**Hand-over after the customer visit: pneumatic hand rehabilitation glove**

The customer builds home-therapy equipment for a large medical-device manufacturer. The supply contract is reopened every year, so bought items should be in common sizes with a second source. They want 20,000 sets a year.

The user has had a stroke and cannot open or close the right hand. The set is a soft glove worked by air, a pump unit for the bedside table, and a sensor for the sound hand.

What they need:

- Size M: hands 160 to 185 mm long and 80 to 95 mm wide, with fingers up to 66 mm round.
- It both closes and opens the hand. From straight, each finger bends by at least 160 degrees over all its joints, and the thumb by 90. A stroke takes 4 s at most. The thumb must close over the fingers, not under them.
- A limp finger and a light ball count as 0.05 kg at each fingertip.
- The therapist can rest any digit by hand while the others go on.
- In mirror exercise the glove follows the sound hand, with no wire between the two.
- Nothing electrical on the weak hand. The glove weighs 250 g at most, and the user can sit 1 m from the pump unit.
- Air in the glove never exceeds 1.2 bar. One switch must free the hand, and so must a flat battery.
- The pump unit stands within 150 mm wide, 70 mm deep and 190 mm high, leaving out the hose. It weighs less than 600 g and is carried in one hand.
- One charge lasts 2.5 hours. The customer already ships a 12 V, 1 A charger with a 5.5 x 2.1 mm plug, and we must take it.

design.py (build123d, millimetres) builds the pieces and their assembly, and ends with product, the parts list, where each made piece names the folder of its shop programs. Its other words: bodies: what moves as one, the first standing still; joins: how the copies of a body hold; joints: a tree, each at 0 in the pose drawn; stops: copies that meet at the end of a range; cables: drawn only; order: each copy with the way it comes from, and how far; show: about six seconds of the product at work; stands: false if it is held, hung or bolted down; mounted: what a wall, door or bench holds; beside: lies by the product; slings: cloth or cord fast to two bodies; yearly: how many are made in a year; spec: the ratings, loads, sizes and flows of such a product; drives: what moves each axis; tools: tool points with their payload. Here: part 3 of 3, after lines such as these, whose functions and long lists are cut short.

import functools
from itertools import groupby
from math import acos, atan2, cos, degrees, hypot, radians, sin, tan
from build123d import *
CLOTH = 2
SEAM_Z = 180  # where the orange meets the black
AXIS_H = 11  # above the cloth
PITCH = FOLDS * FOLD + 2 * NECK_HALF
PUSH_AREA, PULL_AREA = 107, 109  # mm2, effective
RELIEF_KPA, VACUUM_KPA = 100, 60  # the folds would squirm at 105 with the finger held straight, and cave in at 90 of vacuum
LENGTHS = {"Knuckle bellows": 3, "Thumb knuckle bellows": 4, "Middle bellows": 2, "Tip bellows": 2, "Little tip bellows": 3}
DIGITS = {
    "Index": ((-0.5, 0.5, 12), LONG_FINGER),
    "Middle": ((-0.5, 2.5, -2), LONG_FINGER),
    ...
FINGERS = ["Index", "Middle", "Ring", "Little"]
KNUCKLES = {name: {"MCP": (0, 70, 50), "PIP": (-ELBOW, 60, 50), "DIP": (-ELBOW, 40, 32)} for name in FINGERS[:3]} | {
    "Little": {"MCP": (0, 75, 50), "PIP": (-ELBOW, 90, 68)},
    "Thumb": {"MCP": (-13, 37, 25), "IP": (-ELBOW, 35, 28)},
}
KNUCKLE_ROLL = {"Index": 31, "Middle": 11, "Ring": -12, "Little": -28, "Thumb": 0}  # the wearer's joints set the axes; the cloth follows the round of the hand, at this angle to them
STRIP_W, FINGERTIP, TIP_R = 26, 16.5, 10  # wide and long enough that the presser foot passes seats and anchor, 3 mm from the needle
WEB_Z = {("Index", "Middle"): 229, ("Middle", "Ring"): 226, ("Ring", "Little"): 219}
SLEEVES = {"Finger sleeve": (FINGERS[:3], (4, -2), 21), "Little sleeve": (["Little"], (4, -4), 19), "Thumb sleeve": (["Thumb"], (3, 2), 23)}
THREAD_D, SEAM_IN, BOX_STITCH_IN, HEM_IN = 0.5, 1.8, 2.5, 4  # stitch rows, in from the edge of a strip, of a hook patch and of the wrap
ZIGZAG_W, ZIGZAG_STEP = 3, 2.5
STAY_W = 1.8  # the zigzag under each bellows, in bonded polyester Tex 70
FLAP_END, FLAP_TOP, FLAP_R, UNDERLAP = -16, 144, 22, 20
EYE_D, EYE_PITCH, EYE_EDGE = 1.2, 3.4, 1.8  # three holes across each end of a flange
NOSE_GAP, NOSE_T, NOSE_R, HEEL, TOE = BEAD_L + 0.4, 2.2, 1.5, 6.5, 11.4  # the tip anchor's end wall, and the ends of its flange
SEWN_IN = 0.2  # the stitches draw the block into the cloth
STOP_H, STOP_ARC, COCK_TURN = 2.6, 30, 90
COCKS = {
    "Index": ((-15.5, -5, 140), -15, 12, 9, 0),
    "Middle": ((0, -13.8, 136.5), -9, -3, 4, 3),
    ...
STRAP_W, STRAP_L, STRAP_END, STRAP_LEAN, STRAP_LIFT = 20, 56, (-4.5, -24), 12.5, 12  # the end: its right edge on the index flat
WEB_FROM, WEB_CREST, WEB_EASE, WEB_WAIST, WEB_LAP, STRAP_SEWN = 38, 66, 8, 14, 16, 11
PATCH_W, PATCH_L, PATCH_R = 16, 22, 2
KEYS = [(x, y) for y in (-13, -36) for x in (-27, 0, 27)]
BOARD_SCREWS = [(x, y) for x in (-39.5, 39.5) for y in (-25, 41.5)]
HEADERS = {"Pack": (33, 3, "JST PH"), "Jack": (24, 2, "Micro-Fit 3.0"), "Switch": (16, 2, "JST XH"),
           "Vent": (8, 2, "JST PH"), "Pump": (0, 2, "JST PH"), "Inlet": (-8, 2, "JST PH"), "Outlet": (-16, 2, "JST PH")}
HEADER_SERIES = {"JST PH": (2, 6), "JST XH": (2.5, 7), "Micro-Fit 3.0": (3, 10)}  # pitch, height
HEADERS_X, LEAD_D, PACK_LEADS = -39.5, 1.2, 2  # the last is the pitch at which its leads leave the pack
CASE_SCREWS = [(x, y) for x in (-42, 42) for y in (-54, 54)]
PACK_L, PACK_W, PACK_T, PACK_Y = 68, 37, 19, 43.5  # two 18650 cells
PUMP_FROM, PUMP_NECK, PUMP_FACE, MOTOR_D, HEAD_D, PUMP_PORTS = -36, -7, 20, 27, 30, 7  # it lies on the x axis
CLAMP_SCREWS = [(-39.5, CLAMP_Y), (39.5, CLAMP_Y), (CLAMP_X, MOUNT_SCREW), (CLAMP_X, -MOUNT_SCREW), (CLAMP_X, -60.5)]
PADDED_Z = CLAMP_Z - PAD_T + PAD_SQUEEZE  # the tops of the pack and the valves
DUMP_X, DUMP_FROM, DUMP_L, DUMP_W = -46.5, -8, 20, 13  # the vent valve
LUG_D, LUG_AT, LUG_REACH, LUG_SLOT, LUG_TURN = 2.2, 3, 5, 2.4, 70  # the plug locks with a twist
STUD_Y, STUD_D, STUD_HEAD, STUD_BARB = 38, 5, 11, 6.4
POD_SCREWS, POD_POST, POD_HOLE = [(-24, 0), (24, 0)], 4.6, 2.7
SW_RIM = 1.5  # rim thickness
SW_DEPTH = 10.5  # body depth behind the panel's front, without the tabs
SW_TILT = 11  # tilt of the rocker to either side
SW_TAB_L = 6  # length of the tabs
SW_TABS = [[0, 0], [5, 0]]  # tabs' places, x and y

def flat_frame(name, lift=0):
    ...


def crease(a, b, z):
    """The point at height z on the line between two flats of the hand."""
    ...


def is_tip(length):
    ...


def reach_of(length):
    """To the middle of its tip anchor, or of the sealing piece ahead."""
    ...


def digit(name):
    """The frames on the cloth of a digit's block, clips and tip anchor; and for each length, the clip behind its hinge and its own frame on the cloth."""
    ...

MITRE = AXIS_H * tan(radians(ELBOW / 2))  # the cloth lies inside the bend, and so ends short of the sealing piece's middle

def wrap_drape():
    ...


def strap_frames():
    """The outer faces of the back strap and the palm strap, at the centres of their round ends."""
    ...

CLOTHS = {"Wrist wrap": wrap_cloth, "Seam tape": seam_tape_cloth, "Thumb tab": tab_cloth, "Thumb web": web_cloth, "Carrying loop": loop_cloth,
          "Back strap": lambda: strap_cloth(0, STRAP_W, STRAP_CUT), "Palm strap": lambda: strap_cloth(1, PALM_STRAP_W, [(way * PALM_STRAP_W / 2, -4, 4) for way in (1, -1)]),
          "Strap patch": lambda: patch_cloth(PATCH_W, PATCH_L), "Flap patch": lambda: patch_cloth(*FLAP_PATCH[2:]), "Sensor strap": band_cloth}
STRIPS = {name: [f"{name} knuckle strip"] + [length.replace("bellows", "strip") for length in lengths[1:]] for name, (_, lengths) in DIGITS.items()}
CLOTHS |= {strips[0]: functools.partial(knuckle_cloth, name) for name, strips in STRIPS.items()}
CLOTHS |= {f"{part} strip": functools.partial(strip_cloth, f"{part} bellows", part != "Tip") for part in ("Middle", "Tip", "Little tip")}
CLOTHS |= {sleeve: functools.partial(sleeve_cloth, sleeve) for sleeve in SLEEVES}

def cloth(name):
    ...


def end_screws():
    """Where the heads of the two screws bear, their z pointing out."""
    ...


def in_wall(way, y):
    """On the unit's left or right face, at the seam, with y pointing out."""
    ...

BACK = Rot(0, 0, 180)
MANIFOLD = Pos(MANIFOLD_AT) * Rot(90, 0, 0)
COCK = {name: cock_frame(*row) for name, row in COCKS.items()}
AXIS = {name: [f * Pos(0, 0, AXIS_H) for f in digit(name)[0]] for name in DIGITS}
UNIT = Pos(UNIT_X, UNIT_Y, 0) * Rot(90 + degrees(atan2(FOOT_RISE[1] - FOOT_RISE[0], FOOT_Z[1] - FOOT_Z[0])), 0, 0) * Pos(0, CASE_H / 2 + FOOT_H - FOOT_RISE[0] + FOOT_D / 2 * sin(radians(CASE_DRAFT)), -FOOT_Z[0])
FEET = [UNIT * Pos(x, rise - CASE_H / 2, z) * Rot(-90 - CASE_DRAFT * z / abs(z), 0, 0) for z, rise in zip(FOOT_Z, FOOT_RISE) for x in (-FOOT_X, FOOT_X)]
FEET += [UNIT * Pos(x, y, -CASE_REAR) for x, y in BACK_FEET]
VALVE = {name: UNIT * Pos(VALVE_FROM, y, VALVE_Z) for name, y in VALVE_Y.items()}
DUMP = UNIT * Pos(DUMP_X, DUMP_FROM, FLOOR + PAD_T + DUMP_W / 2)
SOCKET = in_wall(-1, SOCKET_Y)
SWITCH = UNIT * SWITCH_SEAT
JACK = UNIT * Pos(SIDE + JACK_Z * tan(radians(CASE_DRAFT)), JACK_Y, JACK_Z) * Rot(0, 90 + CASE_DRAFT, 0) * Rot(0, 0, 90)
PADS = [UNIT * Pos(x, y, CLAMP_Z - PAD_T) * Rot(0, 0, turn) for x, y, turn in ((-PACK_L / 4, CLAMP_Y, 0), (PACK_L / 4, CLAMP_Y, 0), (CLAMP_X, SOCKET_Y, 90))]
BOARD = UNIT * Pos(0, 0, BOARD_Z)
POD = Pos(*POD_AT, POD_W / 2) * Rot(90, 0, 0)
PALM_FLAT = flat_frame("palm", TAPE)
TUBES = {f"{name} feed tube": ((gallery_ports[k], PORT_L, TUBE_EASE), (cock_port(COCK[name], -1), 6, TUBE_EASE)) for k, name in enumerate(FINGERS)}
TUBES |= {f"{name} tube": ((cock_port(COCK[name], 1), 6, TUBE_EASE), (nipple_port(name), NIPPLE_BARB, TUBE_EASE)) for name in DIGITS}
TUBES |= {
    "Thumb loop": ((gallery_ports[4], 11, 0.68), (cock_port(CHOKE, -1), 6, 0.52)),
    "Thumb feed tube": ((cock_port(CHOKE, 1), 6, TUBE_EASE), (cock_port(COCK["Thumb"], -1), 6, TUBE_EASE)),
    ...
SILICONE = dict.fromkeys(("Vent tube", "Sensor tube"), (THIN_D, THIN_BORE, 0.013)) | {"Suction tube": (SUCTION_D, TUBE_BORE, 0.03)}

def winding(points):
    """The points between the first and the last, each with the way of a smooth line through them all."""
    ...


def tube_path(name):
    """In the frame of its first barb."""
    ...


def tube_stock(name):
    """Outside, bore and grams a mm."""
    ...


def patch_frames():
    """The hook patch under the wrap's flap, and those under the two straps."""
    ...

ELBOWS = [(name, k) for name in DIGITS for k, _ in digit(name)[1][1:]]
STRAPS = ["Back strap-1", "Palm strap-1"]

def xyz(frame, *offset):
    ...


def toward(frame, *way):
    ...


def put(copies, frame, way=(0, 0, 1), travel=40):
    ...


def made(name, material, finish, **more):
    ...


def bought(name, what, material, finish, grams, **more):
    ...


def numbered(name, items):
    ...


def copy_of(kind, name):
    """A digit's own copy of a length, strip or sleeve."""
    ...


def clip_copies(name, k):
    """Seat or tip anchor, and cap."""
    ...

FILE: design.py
def pole(name, k):
    """Where a lead enters its socket on the board."""
    y, poles, series = HEADERS[name]
    pitch, height = HEADER_SERIES[series]
    return BOARD * Pos(HEADERS_X, y + (k - (poles - 1) / 2) * pitch, -height)


# Each lead's slack, enough to plug it in with the front lying open beside the rear: the points that it passes
SLACK = {
    "Pack": [(-50, 32, -5), (-51, 48, -16), (-51, 51, 0), (-52, 40, 8), (-43, 34, 10)],
    "Jack": [(17, 19, -9), (33, 32, 14), (26, 54, 13), (8, 57, 6), (-12, 57, 6), (-22, 49, 16), (-23, 37, 16), (-30, 27, 7)],
    "Switch": [(0, 39, 17), (-12, 27, 16), (-24, 19, 12), (-34, 16, 8)],
    "Vent": [(-33, 22, -10), (-18, 16, -6), (-19, 25, 6), (-32, 24, 10), (-40, 14, 8)],
    "Pump": [(-52, -12, -1), (-53, -25, 2), (-52, -26, 15), (-47, -19, 18), (-41, -8, 9)],
    "Inlet": [(-20, -38, 10), (-33, -32, 10), (-31, -24, 18), (-19, -23, 16), (-19, -16, 6), (-36, -19, 4)],
    "Outlet": [(-22, -63, 12), (-35, -52, 15), (-37, -36, 12), (-38, -25, -5), (-43, -14, 2)],
}


def lead(name, k, start, way):
    loop = [UNIT * Pos(Vector(at) + Vector(1, 1, 1) * (0, 1, -1)[k] * LEAD_D) for at in SLACK[name]]
    through = [["hand", xyz(Pos(at)), toward(Pos(at), *onward)] for at, onward in winding([f.position for f in (start, *loop, pole(name, k))])]
    return {"d": LEAD_D, "finish": ("red plastic", "black plastic", "yellow plastic")[k], "through": [["hand", xyz(start), toward(UNIT, *way)], *through, ["hand", xyz(pole(name, k)), toward(UNIT, 0, 0, 1)]]}


def stitches(stations, colour="#b85a14"):
    """A row of stitches through (body, frame), along each frame's y."""
    return {"d": THREAD_D, "finish": f"{colour} fabric", "through": [[body, xyz(frame), toward(frame, 0, 1, 0)] for body, frame in stations]}


def box_stitch(frame, width, length):
    """On a strap, round the hook patch or the lap that lies under it."""
    x, y = width / 2 - BOX_STITCH_IN, length / 2 - BOX_STITCH_IN
    sides = [frame * Rot(0, 0, 90 * k) * Pos(off, way * (half - PATCH_R)) for k, (off, half) in enumerate([(x, y), (y, x)] * 2) for way in (-1, 1)]
    return stitches([("hand", f) for f in sides + sides[:1]])


def knuckle_seam(a, b):
    """Between two fingers, from the wrap to their web."""
    low, high = crease(a, b, SEAM_Z + ZIGZAG_W), crease(a, b, WEB_Z[a, b] - SEAM_IN)
    return stitches([(body, Location(Plane(at, z_dir=high - low)) * Rot(90, 0, 0)) for body, at in (("hand", low), ("hand", (low + high) / 2), (f"{a.lower()} proximal", high))])


def stay_stitch(name, links):
    """From the base block to the tip anchor's toe, sewn before the clips go on. It gives with the cloth until it is drawn straight, and then takes the bellows' thrust."""
    (frames, starts), stations = digit(name), []
    for k, (length, (clip, place)) in enumerate(zip(DIGITS[name][1], starts)):
        start, end = MITRE * (k > 0), reach_of(length) + (TOE - EYE_EDGE if is_tip(length) else -MITRE)
        hinge, count = (place.inverse() * frames[clip + 1]).position.Y - PITCH / 2, 2 * round((end - start) / (2 * ZIGZAG_STEP))
        for n in range(count):
            y = start + (n + 0.5) * (end - start) / count
            stations.append((links[k + (y > hinge)], place * Pos((n % 2 - 0.5) * STAY_W, y, -THREAD_D / 2)))
    return stitches(stations)


def on_wrap(at, way):
    """A station at a point of the wrap's flat pattern."""
    drape = wrap_drape()
    return "hand", drape.home * drape.place(at) * Pos(at) * Rot(0, 0, degrees(atan2(-way.X, way.Y)))


def zigzag_seam():
    """Over the butted edges of the orange and the black."""
    stations = []
    for name in FINGERS:
        drape, pattern = cloth(f"{name} knuckle strip")
        ends = sorted((Vector(v) for v in (drape.home * pattern).vertices() if abs(v.Z - SEAM_Z) < 0.01), key=lambda v: v.X)
        edge, length = Location(Plane(ends[0], x_dir=ends[-1] - ends[0], z_dir=Plane(drape.home).z_dir)), (ends[-1] - ends[0]).length
        count = 2 * round(length / (2 * ZIGZAG_STEP))
        stations += [("hand", edge * Pos((k + 0.5) * length / count, (k % 2 - 0.5) * ZIGZAG_W) * Rot(0, 0, -90)) for k in range(count)]
    return stitches(stations, DARK_THREAD)


def cuff_hem():
    """Round the flap and along the wrist's edge of the wrap."""
    drape, pattern = cloth("Wrist wrap")
    row = pattern.outer_wire().offset_2d(-HEM_IN)
    count = round(row.length / HEM_IN)
    stations = [on_wrap(row @ (k / count), row % (k / count)) for k in range(count)]
    return [stitches(list(run), DARK_THREAD) for low, run in groupby(stations, lambda station: station[1].position.Z < FLAP_TOP) if low]


ORANGE, BLACK, WHITE, DARK_THREAD = "#f59a3c", "#1b1b1d plastic", "#f4f4f2 plastic", "#3a3a3c"
pieces = {}
for name in CLOTHS:
    pieces |= made(name, "rubber", "black rubber") if name == "Carrying loop" else made(name, "fabric", "#141414 fabric" if name in ("Wrist wrap", "Thumb tab", "Sensor strap") or "patch" in name else f"{ORANGE} fabric")
for name in LENGTHS:
    pieces |= made(name, "PVC", BLACK, flexible=True)  # a soft grade, 90 Shore A (20 MPa)
for name in TUBES:
    run, (d, bore, grams) = sum(e.length for e in tube_path(name)), tube_stock(name)
    kind, soft = (f"silicone air tube {d} x {bore}, 2 bar", "silicone") if name in SILICONE else (f"soft polyurethane air tube {d} x {bore}, 5 bar", "TPU")
    pieces |= bought(name, f"{kind}, {round(run)} long", soft, "black rubber", round(grams * run, 1), tube=d, flexible=True)
for name, material, finish in [
    ("Seat", "PA6", BLACK), ("Cap", "acetal (POM)", BLACK), ("Tip anchor", "PA6", BLACK), ("Base block", "PA6", "#28282b plastic"), ("Nipple", "ABS", BLACK), ("Sealing piece", "PP", BLACK),
    ("Stopcock body", "PC", WHITE), ("Stopcock liner", "silicone", "white rubber"), ("Stopcock plug", "acetal (POM)", WHITE), ("Restrictor", "PP", WHITE),
    ("Manifold tray", "ABS", BLACK), ("Manifold cover", "ABS", "#2b2c30 plastic"), ("Distributor", "ABS", BLACK), ("Distributor lid", "ABS", BLACK),
    ("Hose plug", "acetal (POM)", WHITE), ("Air port", "acetal (POM)", WHITE), ("Rear shell", "ABS", WHITE), ("Front shell", "ABS", WHITE), ("Clamp plate", "ABS", WHITE), ("Loop stud", "ABS", WHITE),
    ("Air header", "ABS", WHITE), ("Air header lid", "ABS", WHITE), ("Sensor base", "ABS", WHITE), ("Sensor cover", "ABS", WHITE), ("Sensor board", "FR4", "green"),
    ("Control board", "FR4", "green"), ("Pump sleeve", "rubber", "black rubber"), ("Foam pad", "foam", "black rubber"), ("Diffuser", "PC", WHITE),
    ("Lens", "PC", "#101012 plastic"),  # smoked sheet, through which the display shines
]:
    pieces |= made(name, material, finish)
pieces |= {name: {"bought": what} for name, what in [
    ("Cover screw", "TAPPING 2.2x8"), ("Sensor screw", "TAPPING 2.2x8"), ("Case screw", "TAPPING 2.9x9.5"), ("Board screw", "TAPPING 2.9x9.5"), ("Clamp screw", "TAPPING 2.9x9.5"),
    ("O-ring", "ORING 4.5x1.5"), ("Foot", "FOOT 8x2"), ("Charging jack", "JACK 5.5x2.1"), ("Jack nut", "ISO4035 M8x1"), ("E-clip", "DIN6799 3.2"),
]}
ROCKER_SWITCH = "rectangular rocker switch 15 x 10.5, cut-out 13.5 x 8.5, 1-pole, 3 A"
for row in [
    ("Pump", "diaphragm air pump with 27 mm brushed motor, 7.4 V 4.5 W, 6 L/min, +120 / -65 kPa", "steel", "zinc steel", 110),
    ("Inlet valve", "three-way solenoid air valve, 7.4 V 1 W, 150 kPa, at rest room to pump", "steel", "zinc steel", 25),
    ("Outlet valve", "three-way solenoid air valve, 7.4 V 1 W, 150 kPa, at rest pump to room", "steel", "zinc steel", 25),
    ("Relief valve", f"in-line relief valve {RELIEF_KPA} kPa, tight under vacuum, 4 mm barbs", "acetal (POM)", WHITE, 3),
    ("Vent valve", "normally open solenoid vent valve, 7.4 V 0.6 W, -80 to 150 kPa, 3 mm barb", "steel", "zinc steel", 13),
    ("Pressure sensor", "gauge pressure sensor XGZP6859D, -100 to 200 kPa, I2C, 3 mm port", "PA6", BLACK, 0.4),
    ("Silencer", "push-on air silencer for 4 mm barbs, felt in a rubber cup", "rubber", "light grey plastic", 0.6),
    ("Battery pack", "Li-ion battery pack, two 18650 cells, 7.4 V 2600 mAh, with protection and thermistor", "steel", "blue plastic", 98),
    ("Key spring", "capacitive touch key spring 10 x 10, tinned", "spring steel", "zinc steel", 0.3),
    ("Sensor spring", "capacitive touch key spring 10 x 7, tinned", "spring steel", "zinc steel", 0.2),
    ("Power switch", ROCKER_SWITCH, "PA6", WHITE, 1.4),
    ("Rocker", ROCKER_SWITCH, "PA6", WHITE, 0.5),
]:
    pieces |= bought(*row)

bodies, joins, joints, drives, slings, stops, tools, flows = {"hand": []}, [], [], [], [], [], [], []
joining, sewing, closing, piping, clipping, seams = [], [], [], [], [], []
for n, name in enumerate(DIGITS, 1):
    frames, starts = digit(name)
    firsts, last = [clip for clip, _ in starts], len(frames) - 1
    kind = next(kind for kind in SLEEVES if name in SLEEVES[kind][0])
    sleeve, (_, (mouth, _), depth) = copy_of(kind, name), SLEEVES[kind]
    strips, lengths = ([copy_of(kind, name) for kind in kinds] for kinds in (STRIPS[name], DIGITS[name][1]))
    seals, tapes = ([f"{kind}-{ELBOWS.index((name, clip)) + 1}" for clip in firsts[1:]] for kind in ("Sealing piece", "Seam tape"))
    under = ["Thumb tab-1" if name == "Thumb" else "Wrist wrap-1"] + strips
    links = ["hand"] + [f"{name} {bone}".lower() for bone in ("proximal", "middle", "distal") if len(starts) == 3 or bone != "middle"]
    link_of = lambda clip: sum(first < clip for first in firsts)
    carriers = (1, 2) if name == "Thumb" else (0, 1, 3)  # each strip hangs between two links; the fingers' knuckle strips are one panel with the hand
    bodies |= {link: [] for link in links[1:]}
    for k in range(1, last + 1):
        bodies[links[link_of(k)]] += clip_copies(name, k)
        cloths = under[max(link_of(k), 1):link_of(k) + 1 + (k in firsts)]
        joins += [[clip_copies(name, k)[0], piece, "sew"] for piece in cloths] + [[*clip_copies(name, k), "snap"]]
        sewing.append(put(clip_copies(name, k)[0], frames[k], travel=20))
        clipping.append(put(clip_copies(name, k)[1], frames[k], travel=20))
    for k, (joint, (low, high, _)) in enumerate(KNUCKLES[name].items()):
        hinge = frames[firsts[k] + 1] * Pos(0, -PITCH / 2) * Rot(0, KNUCKLE_ROLL[name], 0)
        bodies[links[k]].append(lengths[k])
        bodies[links[carriers[k]]].append(strips[k])
        joins += [[clip_copies(name, firsts[k])[1], lengths[k], "snap"]] + [[under[k], under[k + 1], "sew"]] * (k < 2)
        slings.append([strips[k], links[k], links[k + 1]])
        joints.append({"name": f"{name.lower()} {joint}", "type": "hinge", "on": links[k], "moves": links[k + 1], "at": xyz(hinge), "axis": toward(hinge, -1, 0, 0), "range": [low, high], "flexes": lengths[k]})
        # Rated is what the vacuum gives in opening, peak what the relief pressure gives in closing; in a full fist each group of folds is 8 longer, which takes 40 kPa
        lever = AXIS_H * cos(radians(KNUCKLE_ROLL[name])) / 1e6
        drives.append({"joint": joints[-1]["name"], "by": [lengths[k], clip_copies(name, firsts[k] + 1)[1]], "rated": round(VACUUM_KPA * PULL_AREA * lever, 3), "peak": round(RELIEF_KPA * PUSH_AREA * lever, 3), "speed": 45})
        joining.append(put(strips[k], starts[k][1]))
    actuator = [{"put": lengths[:1]}]  # it is leak-tested before it goes on the glove
    for k, (seal, tape) in enumerate(zip(seals, tapes), 1):
        bodies[links[k]] += [seal, tape]
        joins += [[seal, length, "press"] for length in lengths[k - 1:k + 1]] + [[tape, strip, "glue"] for strip in strips[k - 1:k + 1]]
        joining.append(put(tape, frames[firsts[k]], (0, 0, -1), 10))
        actuator += [put(seal, starts[k - 1][1], (0, 1, 0), 10), put(lengths[k], starts[k][1], (0, 1, 0), 10)]
    row, bend = STRIP_W / 2 - SEAM_IN, TIP_R - SEAM_IN
    side = [(links[link_of(k)], frames[k] * Pos(0, 0, SEWN_IN * (k in firsts))) for k in range(mouth + (name == "Thumb"), last + 1)]
    nose = [frames[-1] * Pos(way * (row - bend), FINGERTIP - TIP_R) * Rot(0, 0, -turn) * Pos(-bend, 0) for way, turn in ((-1, 0), (-1, 45), (-1, 90), (1, 90), (1, 135), (1, 180))]
    seams.append(stitches([(link, f * Pos(-row, 0)) for link, f in side] + [(links[-1], f) for f in nose] + [(link, f * Pos(row, 0) * BACK) for link, f in side[::-1]]))
    seams.append(stay_stitch(name, links))
    bodies[links[-2 if name != "Little" else -1]].append(sleeve)
    if name != "Little":
        slings.append([sleeve, *links[-2:]])
        joins += [[sleeve, strips[-2], "sew"], [sleeve, tapes[-1], "sew"]]
    joins += [[sleeve, strips[-1], "sew"], [f"Nipple-{n}", lengths[0], "glue"], [f"Base block-{n}", under[0], "sew"]]
    tools.append({"on": f"Tip anchor-{n}", "at": xyz(frames[-1], 0, 0, -depth / 2), "payload_kg": 0.05})

    cock, off = f"{name.lower()} stopcock", COCKS[name][-1]
    pair, seal, keeper = [f"Stopcock plug-{n}", f"Stopcock body-{n}"], f"Stopcock liner-{n}", f"E-clip-{n}"
    bodies[cock] = [pair[0], keeper]
    joins.append([keeper, pair[0], "snap"])
    joints.append({"name": cock, "type": "hinge", "on": "hand", "moves": cock, "at": xyz(COCK[name]), "axis": toward(COCK[name], 0, 0, 1), "range": [-off, COCK_TURN - off], "holds_by": [pair[0], seal]})
    stops += [{"joint": cock, "at": at, "between": pair} for at in (-off, COCK_TURN - off)]
    flows.append({"of": "air", "bar": 1.2, "in": xyz(SOCKET), "out": xyz(AXIS[name][-1]), "open": {cock: -off}, "shut": {cock: COCK_TURN - off}, "bore": 0.3 if name == "Thumb" else 1.5})

    sewing.append(put(f"Base block-{n}", frames[0]))
    closing.append(put(sleeve, frames[-2], (0, 0, -1)))
    piping += [
        {"group": f"{name} actuator", "steps": actuator},
        {"put": [f"@{name} actuator"], "path": [[round(v * 7, 2) for v in toward(frames[0], 0, 1, 0)], [round(v * 40, 2) for v in toward(frames[firsts[-1] - 1], 0, 0, 1)]]},
        put(f"Nipple-{n}", frames[0], (0, -1, 0), 20),
        {"group": f"{name} cock", "steps": [{"put": pair[1:]}, put(seal, COCK[name], travel=15), put(pair[0], COCK[name], travel=20), put(keeper, COCK[name], (-1, 0, 0), 10)]},
    ]

bodies["rocker"] = ["Rocker-1"]
joints.append({"name": "power", "type": "hinge", "on": "hand", "moves": "rocker", "at": xyz(SWITCH, 0, 0, SW_RIM / 2), "axis": toward(SWITCH, 0, 1, 0), "range": [0, 2 * SW_TILT], "holds_by": ["Rocker-1", "Power switch-1"]})

# What each tube is pushed on, at its first end and at its second
ENDS = {f"{name} feed tube": ("Distributor-1", f"Stopcock body-{n}") for n, name in enumerate(FINGERS, 1)} | {f"{name} tube": (f"Stopcock body-{n}", f"Nipple-{n}") for n, name in enumerate(DIGITS, 1)} | {
    "Thumb loop": ("Distributor-1", "Restrictor-1"), "Thumb feed tube": ("Restrictor-1", "Stopcock body-5"), "Hose": ("Distributor-1", "Relief valve-1"),
    "Suction tube": ("Pump-1", "Inlet valve-1"), "Pressure tube": ("Pump-1", "Outlet valve-1"), "Relief tube": ("Hose plug-1", "Relief valve-1"),
    "Inlet branch": ("Inlet valve-1", "Air header-1"), "Outlet branch": ("Outlet valve-1", "Air header-1"), "Socket tube": ("Air header-1", "Air port-1"),
    "Vent tube": ("Air header-1", "Vent valve-1"), "Sensor tube": ("Air header-1", "Pressure sensor-1"),
}
joins += [[f"{tube}-1", end, "press"] for tube, ends in ENDS.items() for end in ends]
# The three patches are hook tape: sewn to flap and straps, they hook anywhere on the wrap's loops, for which there is no join
joins += [[a, b, "sew"] for a, b in [
    *[(f"{a} knuckle strip-1", f"{b} knuckle strip-1") for a, b in WEB_Z],
    ("Thumb tab-1", "Wrist wrap-1"), ("Flap patch-1", "Wrist wrap-1"), ("Manifold tray-1", "Wrist wrap-1"), ("Thumb web-1", "Index knuckle strip-1"),
    *[(strap, other) for k, strap in enumerate(STRAPS, 1) for other in ("Thumb web-1", f"Strap patch-{k}")],
]]
joins += [["Distributor lid-1", "Distributor-1", "glue"], ["Diffuser-1", "Front shell-1", "glue"], ["Lens-1", "Diffuser-1", "glue"], ["Pump sleeve-1", "Pump-1", "press"], ["Power switch-1", "Front shell-1", "snap"], ["Hose plug-1", "Air port-1", "snap"]]
joins += [[f"Silencer-{k}", f"{name} valve-1", "press"] for k, name in enumerate(VALVE, 1)]
joins += [[copy, "Clamp plate-1", "glue"] for copy in numbered("Foam pad", PADS)]
joins += [["Foam pad-4", other, "glue"] for other in ("Rear shell-1", "Vent valve-1")]
joins += [[copy, "Control board-1", "solder"] for copy in (*numbered("Key spring", KEYS), "Pressure sensor-1")]
joins += [["Air header lid-1", "Air header-1", "glue"], ["Sensor spring-1", "Sensor board-1", "solder"], ["Sensor strap-1", "Sensor base-1", "sew"]]
joins += [[copy, "Front shell-1" if k in (2, 3) else "Rear shell-1", "glue"] for k, copy in enumerate(numbered("Foot", FEET))]


def pushed(tube, end=0):
    """A tube goes on over the barb at one of its ends."""
    return put(f"{tube}-1", TUBES[tube][end][0], (0, 1, 0), 12)


def plugged(copy, tube, end=1):
    return put(copy, TUBES[tube][end][0], (0, -1, 0), 12)


BEHIND = (0, 0, -1)
order = [
    {"put": ["Wrist wrap-1"]}, put("Flap patch-1", PALM_FLAT, (0, -1, 0), 50), put("Thumb tab-1", flat_frame("Thumb")), *joining, put("Manifold tray-1", MANIFOLD),
    put("Thumb web-1", flat_frame("Index"), (-1, 1, 0)),
    *[step for k, f in enumerate(strap_frames(), 1) for step in (put(f"Strap patch-{k}", f), put(STRAPS[k - 1], f))],
    *sewing, *closing, *piping, *clipping,

    *[step for name in DIGITS for step in (pushed(f"{name} tube", 1), {"put": [f"@{name} cock"], "path": [[round(v * 6.5, 2) for v in toward(COCK[name], 0, -1, 0)], [round(v * 30, 2) for v in toward(COCK[name], 0, 0, 1)]]}, pushed(f"{name} feed tube", 1))],
    {"group": "distributor", "steps": [{"put": ["Distributor-1"]}, put("Distributor lid-1", MANIFOLD, travel=10)]},
    put("@distributor", MANIFOLD), plugged("Restrictor-1", "Thumb feed tube", 0), pushed("Thumb loop"), pushed("Hose"), plugged("Relief valve-1", "Hose"), pushed("Relief tube", 1), plugged("Hose plug-1", "Relief tube", 0),
    put("Manifold cover-1", MANIFOLD), *[put(f"Cover screw-{k}", MANIFOLD * f, travel=12) for k, f in enumerate(end_screws(), 1)],
    {"group": "header", "steps": [{"put": ["Air header-1"]}, put("Air header lid-1", UNIT, travel=10)]},
    {"group": "air set", "steps": [
        {"put": ["Pump-1"]}, put("Pump sleeve-1", UNIT, (1, 0, 0)), pushed("Suction tube"), plugged("Inlet valve-1", "Suction tube"), pushed("Pressure tube"), plugged("Outlet valve-1", "Pressure tube"),
        put(numbered("Silencer", VALVE), UNIT, travel=12), pushed("Inlet branch"), pushed("Outlet branch"), put("@header", UNIT, (-1, 0, 0), 12),
        pushed("Vent tube"), plugged("Vent valve-1", "Vent tube"), pushed("Sensor tube"), pushed("Socket tube"), plugged("Air port-1", "Socket tube"), put("O-ring-1", SOCKET, (0, 1, 0), 10)]},
    {"group": "front", "steps": [
        {"put": ["Control board-1"]}, put("Pressure sensor-1", UNIT, BEHIND, 10), put(numbered("Key spring", KEYS), UNIT, travel=10), put("Front shell-1", UNIT), put(numbered("Board screw", BOARD_SCREWS), UNIT, BEHIND),
        put("Diffuser-1", UNIT, travel=10), put("Lens-1", UNIT, travel=10), put(["Power switch-1", "Rocker-1"], SWITCH, travel=20)]},
    {"group": "clamp", "steps": [{"put": ["Clamp plate-1"]}, put(numbered("Foam pad", PADS), UNIT, BEHIND, 10)]},
    {"group": "loop", "steps": [{"put": ["Carrying loop-1"]}, *[put(f"Loop stud-{k}", in_wall(way, STUD_Y), (0, 1, 0), 12) for k, way in enumerate((-1, 1), 1)]]},
    {"group": "pump unit", "steps": [
        {"put": ["Rear shell-1"]}, put("Charging jack-1", JACK, travel=20), put("Jack nut-1", JACK, BEHIND, 12),  # a dab of two-part epoxy locks the nut on its thread
        put("Foam pad-4", UNIT), put("@air set", UNIT), put("Battery pack-1", UNIT), put("@clamp", UNIT), put(numbered("Clamp screw", CLAMP_SCREWS), UNIT), put("@loop", UNIT),
        put("@front", UNIT, travel=60), put(numbered("Case screw", CASE_SCREWS), UNIT, BEHIND, 60), put(numbered("Foot", FEET)[:4], UNIT, (0, -1, 0), 10), put(numbered("Foot", FEET)[4:], UNIT, BEHIND, 10)]},
    put("@pump unit", SOCKET, (0, -1, 0), 20) | {"turn": {"at": xyz(SOCKET), "axis": toward(SOCKET, 0, 1, 0), "angle": -LUG_TURN}},
    {"group": "palm sensor", "steps": [
        {"put": ["Sensor base-1"]}, {"put": ["Sensor strap-1"], "in_place": "threaded"}, put("Sensor board-1", POD), put("Sensor spring-1", POD), put("Sensor cover-1", POD), put(numbered("Sensor screw", POD_SCREWS), POD, BEHIND, 12)]},
    put("@palm sensor", POD),
]


def grasp(names, share):
    return {f"{name.lower()} {joint}": share * angles[2] for name in names for joint, angles in KNUCKLES[name].items()}


def stopcocks(names, turn):
    return {f"{name.lower()} stopcock": turn - COCKS[name][-1] for name in names}


product = {
    "name": "Pneumatic hand rehabilitation glove",
    "yearly": 20000,
    "pieces": pieces,
    "bodies": bodies,
    "joins": joins,
    "joints": joints,
    "stops": stops,
    "slings": slings,
    "drives": drives,
    "tools": tools,
    # Rails: 12 V 1 A from the charging jack to the charger; 7.4 V 1.2 A from the pack, through the fuse and the power switch; 5 V 0.2 A from the regulator, for controller, display, keys, radio, pressure sensor and buzzer.
    # Pump (0.6 A, 2 A at start), inlet valve and outlet valve (0.14 A each, one at a time) and vent valve (0.08 A): a low-side MOSFET with a flyback diode, a JST PH socket and two leads each.
    # The pressure sensor is on the board, and its tube on the glove's side of the valves: a stroke ramps to its level (10 to 90 kPa, to 60 of vacuum) and ends there, however many stopcocks are shut.
    # The pack's third lead takes its thermistor to the charger. The power switch is the stop: it cuts all four, and the vent valve falls open, which frees the glove of pressure and of vacuum.
    # The palm sensor runs on its own CR2032, and reports a closed hand at 433 MHz.
    # Each set of leads ends in the keyed plug of its socket's series, and the switch's in push-on receptacles; these are left undrawn
    "cables": [
        *[lead("Pack", k, UNIT * Pos(-PACK_L / 2, PACK_Y - 15 + k * PACK_LEADS, PADDED_Z - 8), (-1, 0, 0)) for k in range(3)],
        *[lead("Switch", k, SWITCH * Pos(*SW_TABS[k], -SW_DEPTH - SW_TAB_L), (0, -1, 0)) for k in range(2)],
        *[lead("Pump", k, UNIT * Pos(PUMP_FROM - 3, 20 * k - 10), (-1, 0, 0)) for k in range(2)],
        *[lead("Jack", k, JACK * Pos(2 - 4 * k, 0, -13), (-1, 0, 0)) for k in range(2)],
        *[lead(name, k, VALVE[name] * Pos(0, 10 * k - 5, 5), (-1, 0, 0)) for name in VALVE for k in range(2)],
        *[lead("Vent", k, DUMP * Pos(2 - 4 * k, DUMP_L, -2), (0, 1, 0)) for k in range(2)],
        *seams, *[knuckle_seam(*pair) for pair in WEB_Z], zigzag_seam(), *cuff_hem(),
        *[box_stitch(f * Pos(0, 0, CLOTH), PATCH_W, PATCH_L) for f in patch_frames()[1]],
        *[box_stitch(f * Pos(0, start + STRAP_SEWN / 2), STRAP_W, STRAP_SEWN) for f, start in zip(strap_frames(), (WEB_FROM, STRAP_L - WEB_LAP))],
    ],
    "order": order,
    "show": [
        {"move": {"power": 2 * SW_TILT}, "seconds": 0.3},
        {"move": grasp(DIGITS, 1), "seconds": 1.6},
        {"move": grasp(DIGITS, 0), "seconds": 1.4},
        {"move": stopcocks(["Thumb", *FINGERS[1:]], COCK_TURN), "seconds": 0.6},
        {"move": grasp(["Index"], 1.1), "seconds": 1.2},
        {"move": grasp(["Index"], 0), "seconds": 1.1},
        {"move": stopcocks(["Thumb", *FINGERS[1:]], 0), "seconds": 0.5},
    ],
    "stands": False,
    "mounted": ["Wrist wrap-1"],  # worn on the hand; the pump unit stands on its feet
    "beside": [*(f"Sensor {part}-1" for part in ("base", "cover", "strap", "board", "spring")), *numbered("Sensor screw", POD_SCREWS)],
    # Mass: an estimate, 208 g of glove, 505 g of pump unit and 25 g of palm sensor
    "spec": {"grams": 738, "volts": 7.4, "watts": 6, "run_hours": 2.5, "flows": flows, "loads": [{"in": "Distributor-1", "bar": 1.2}]},
}
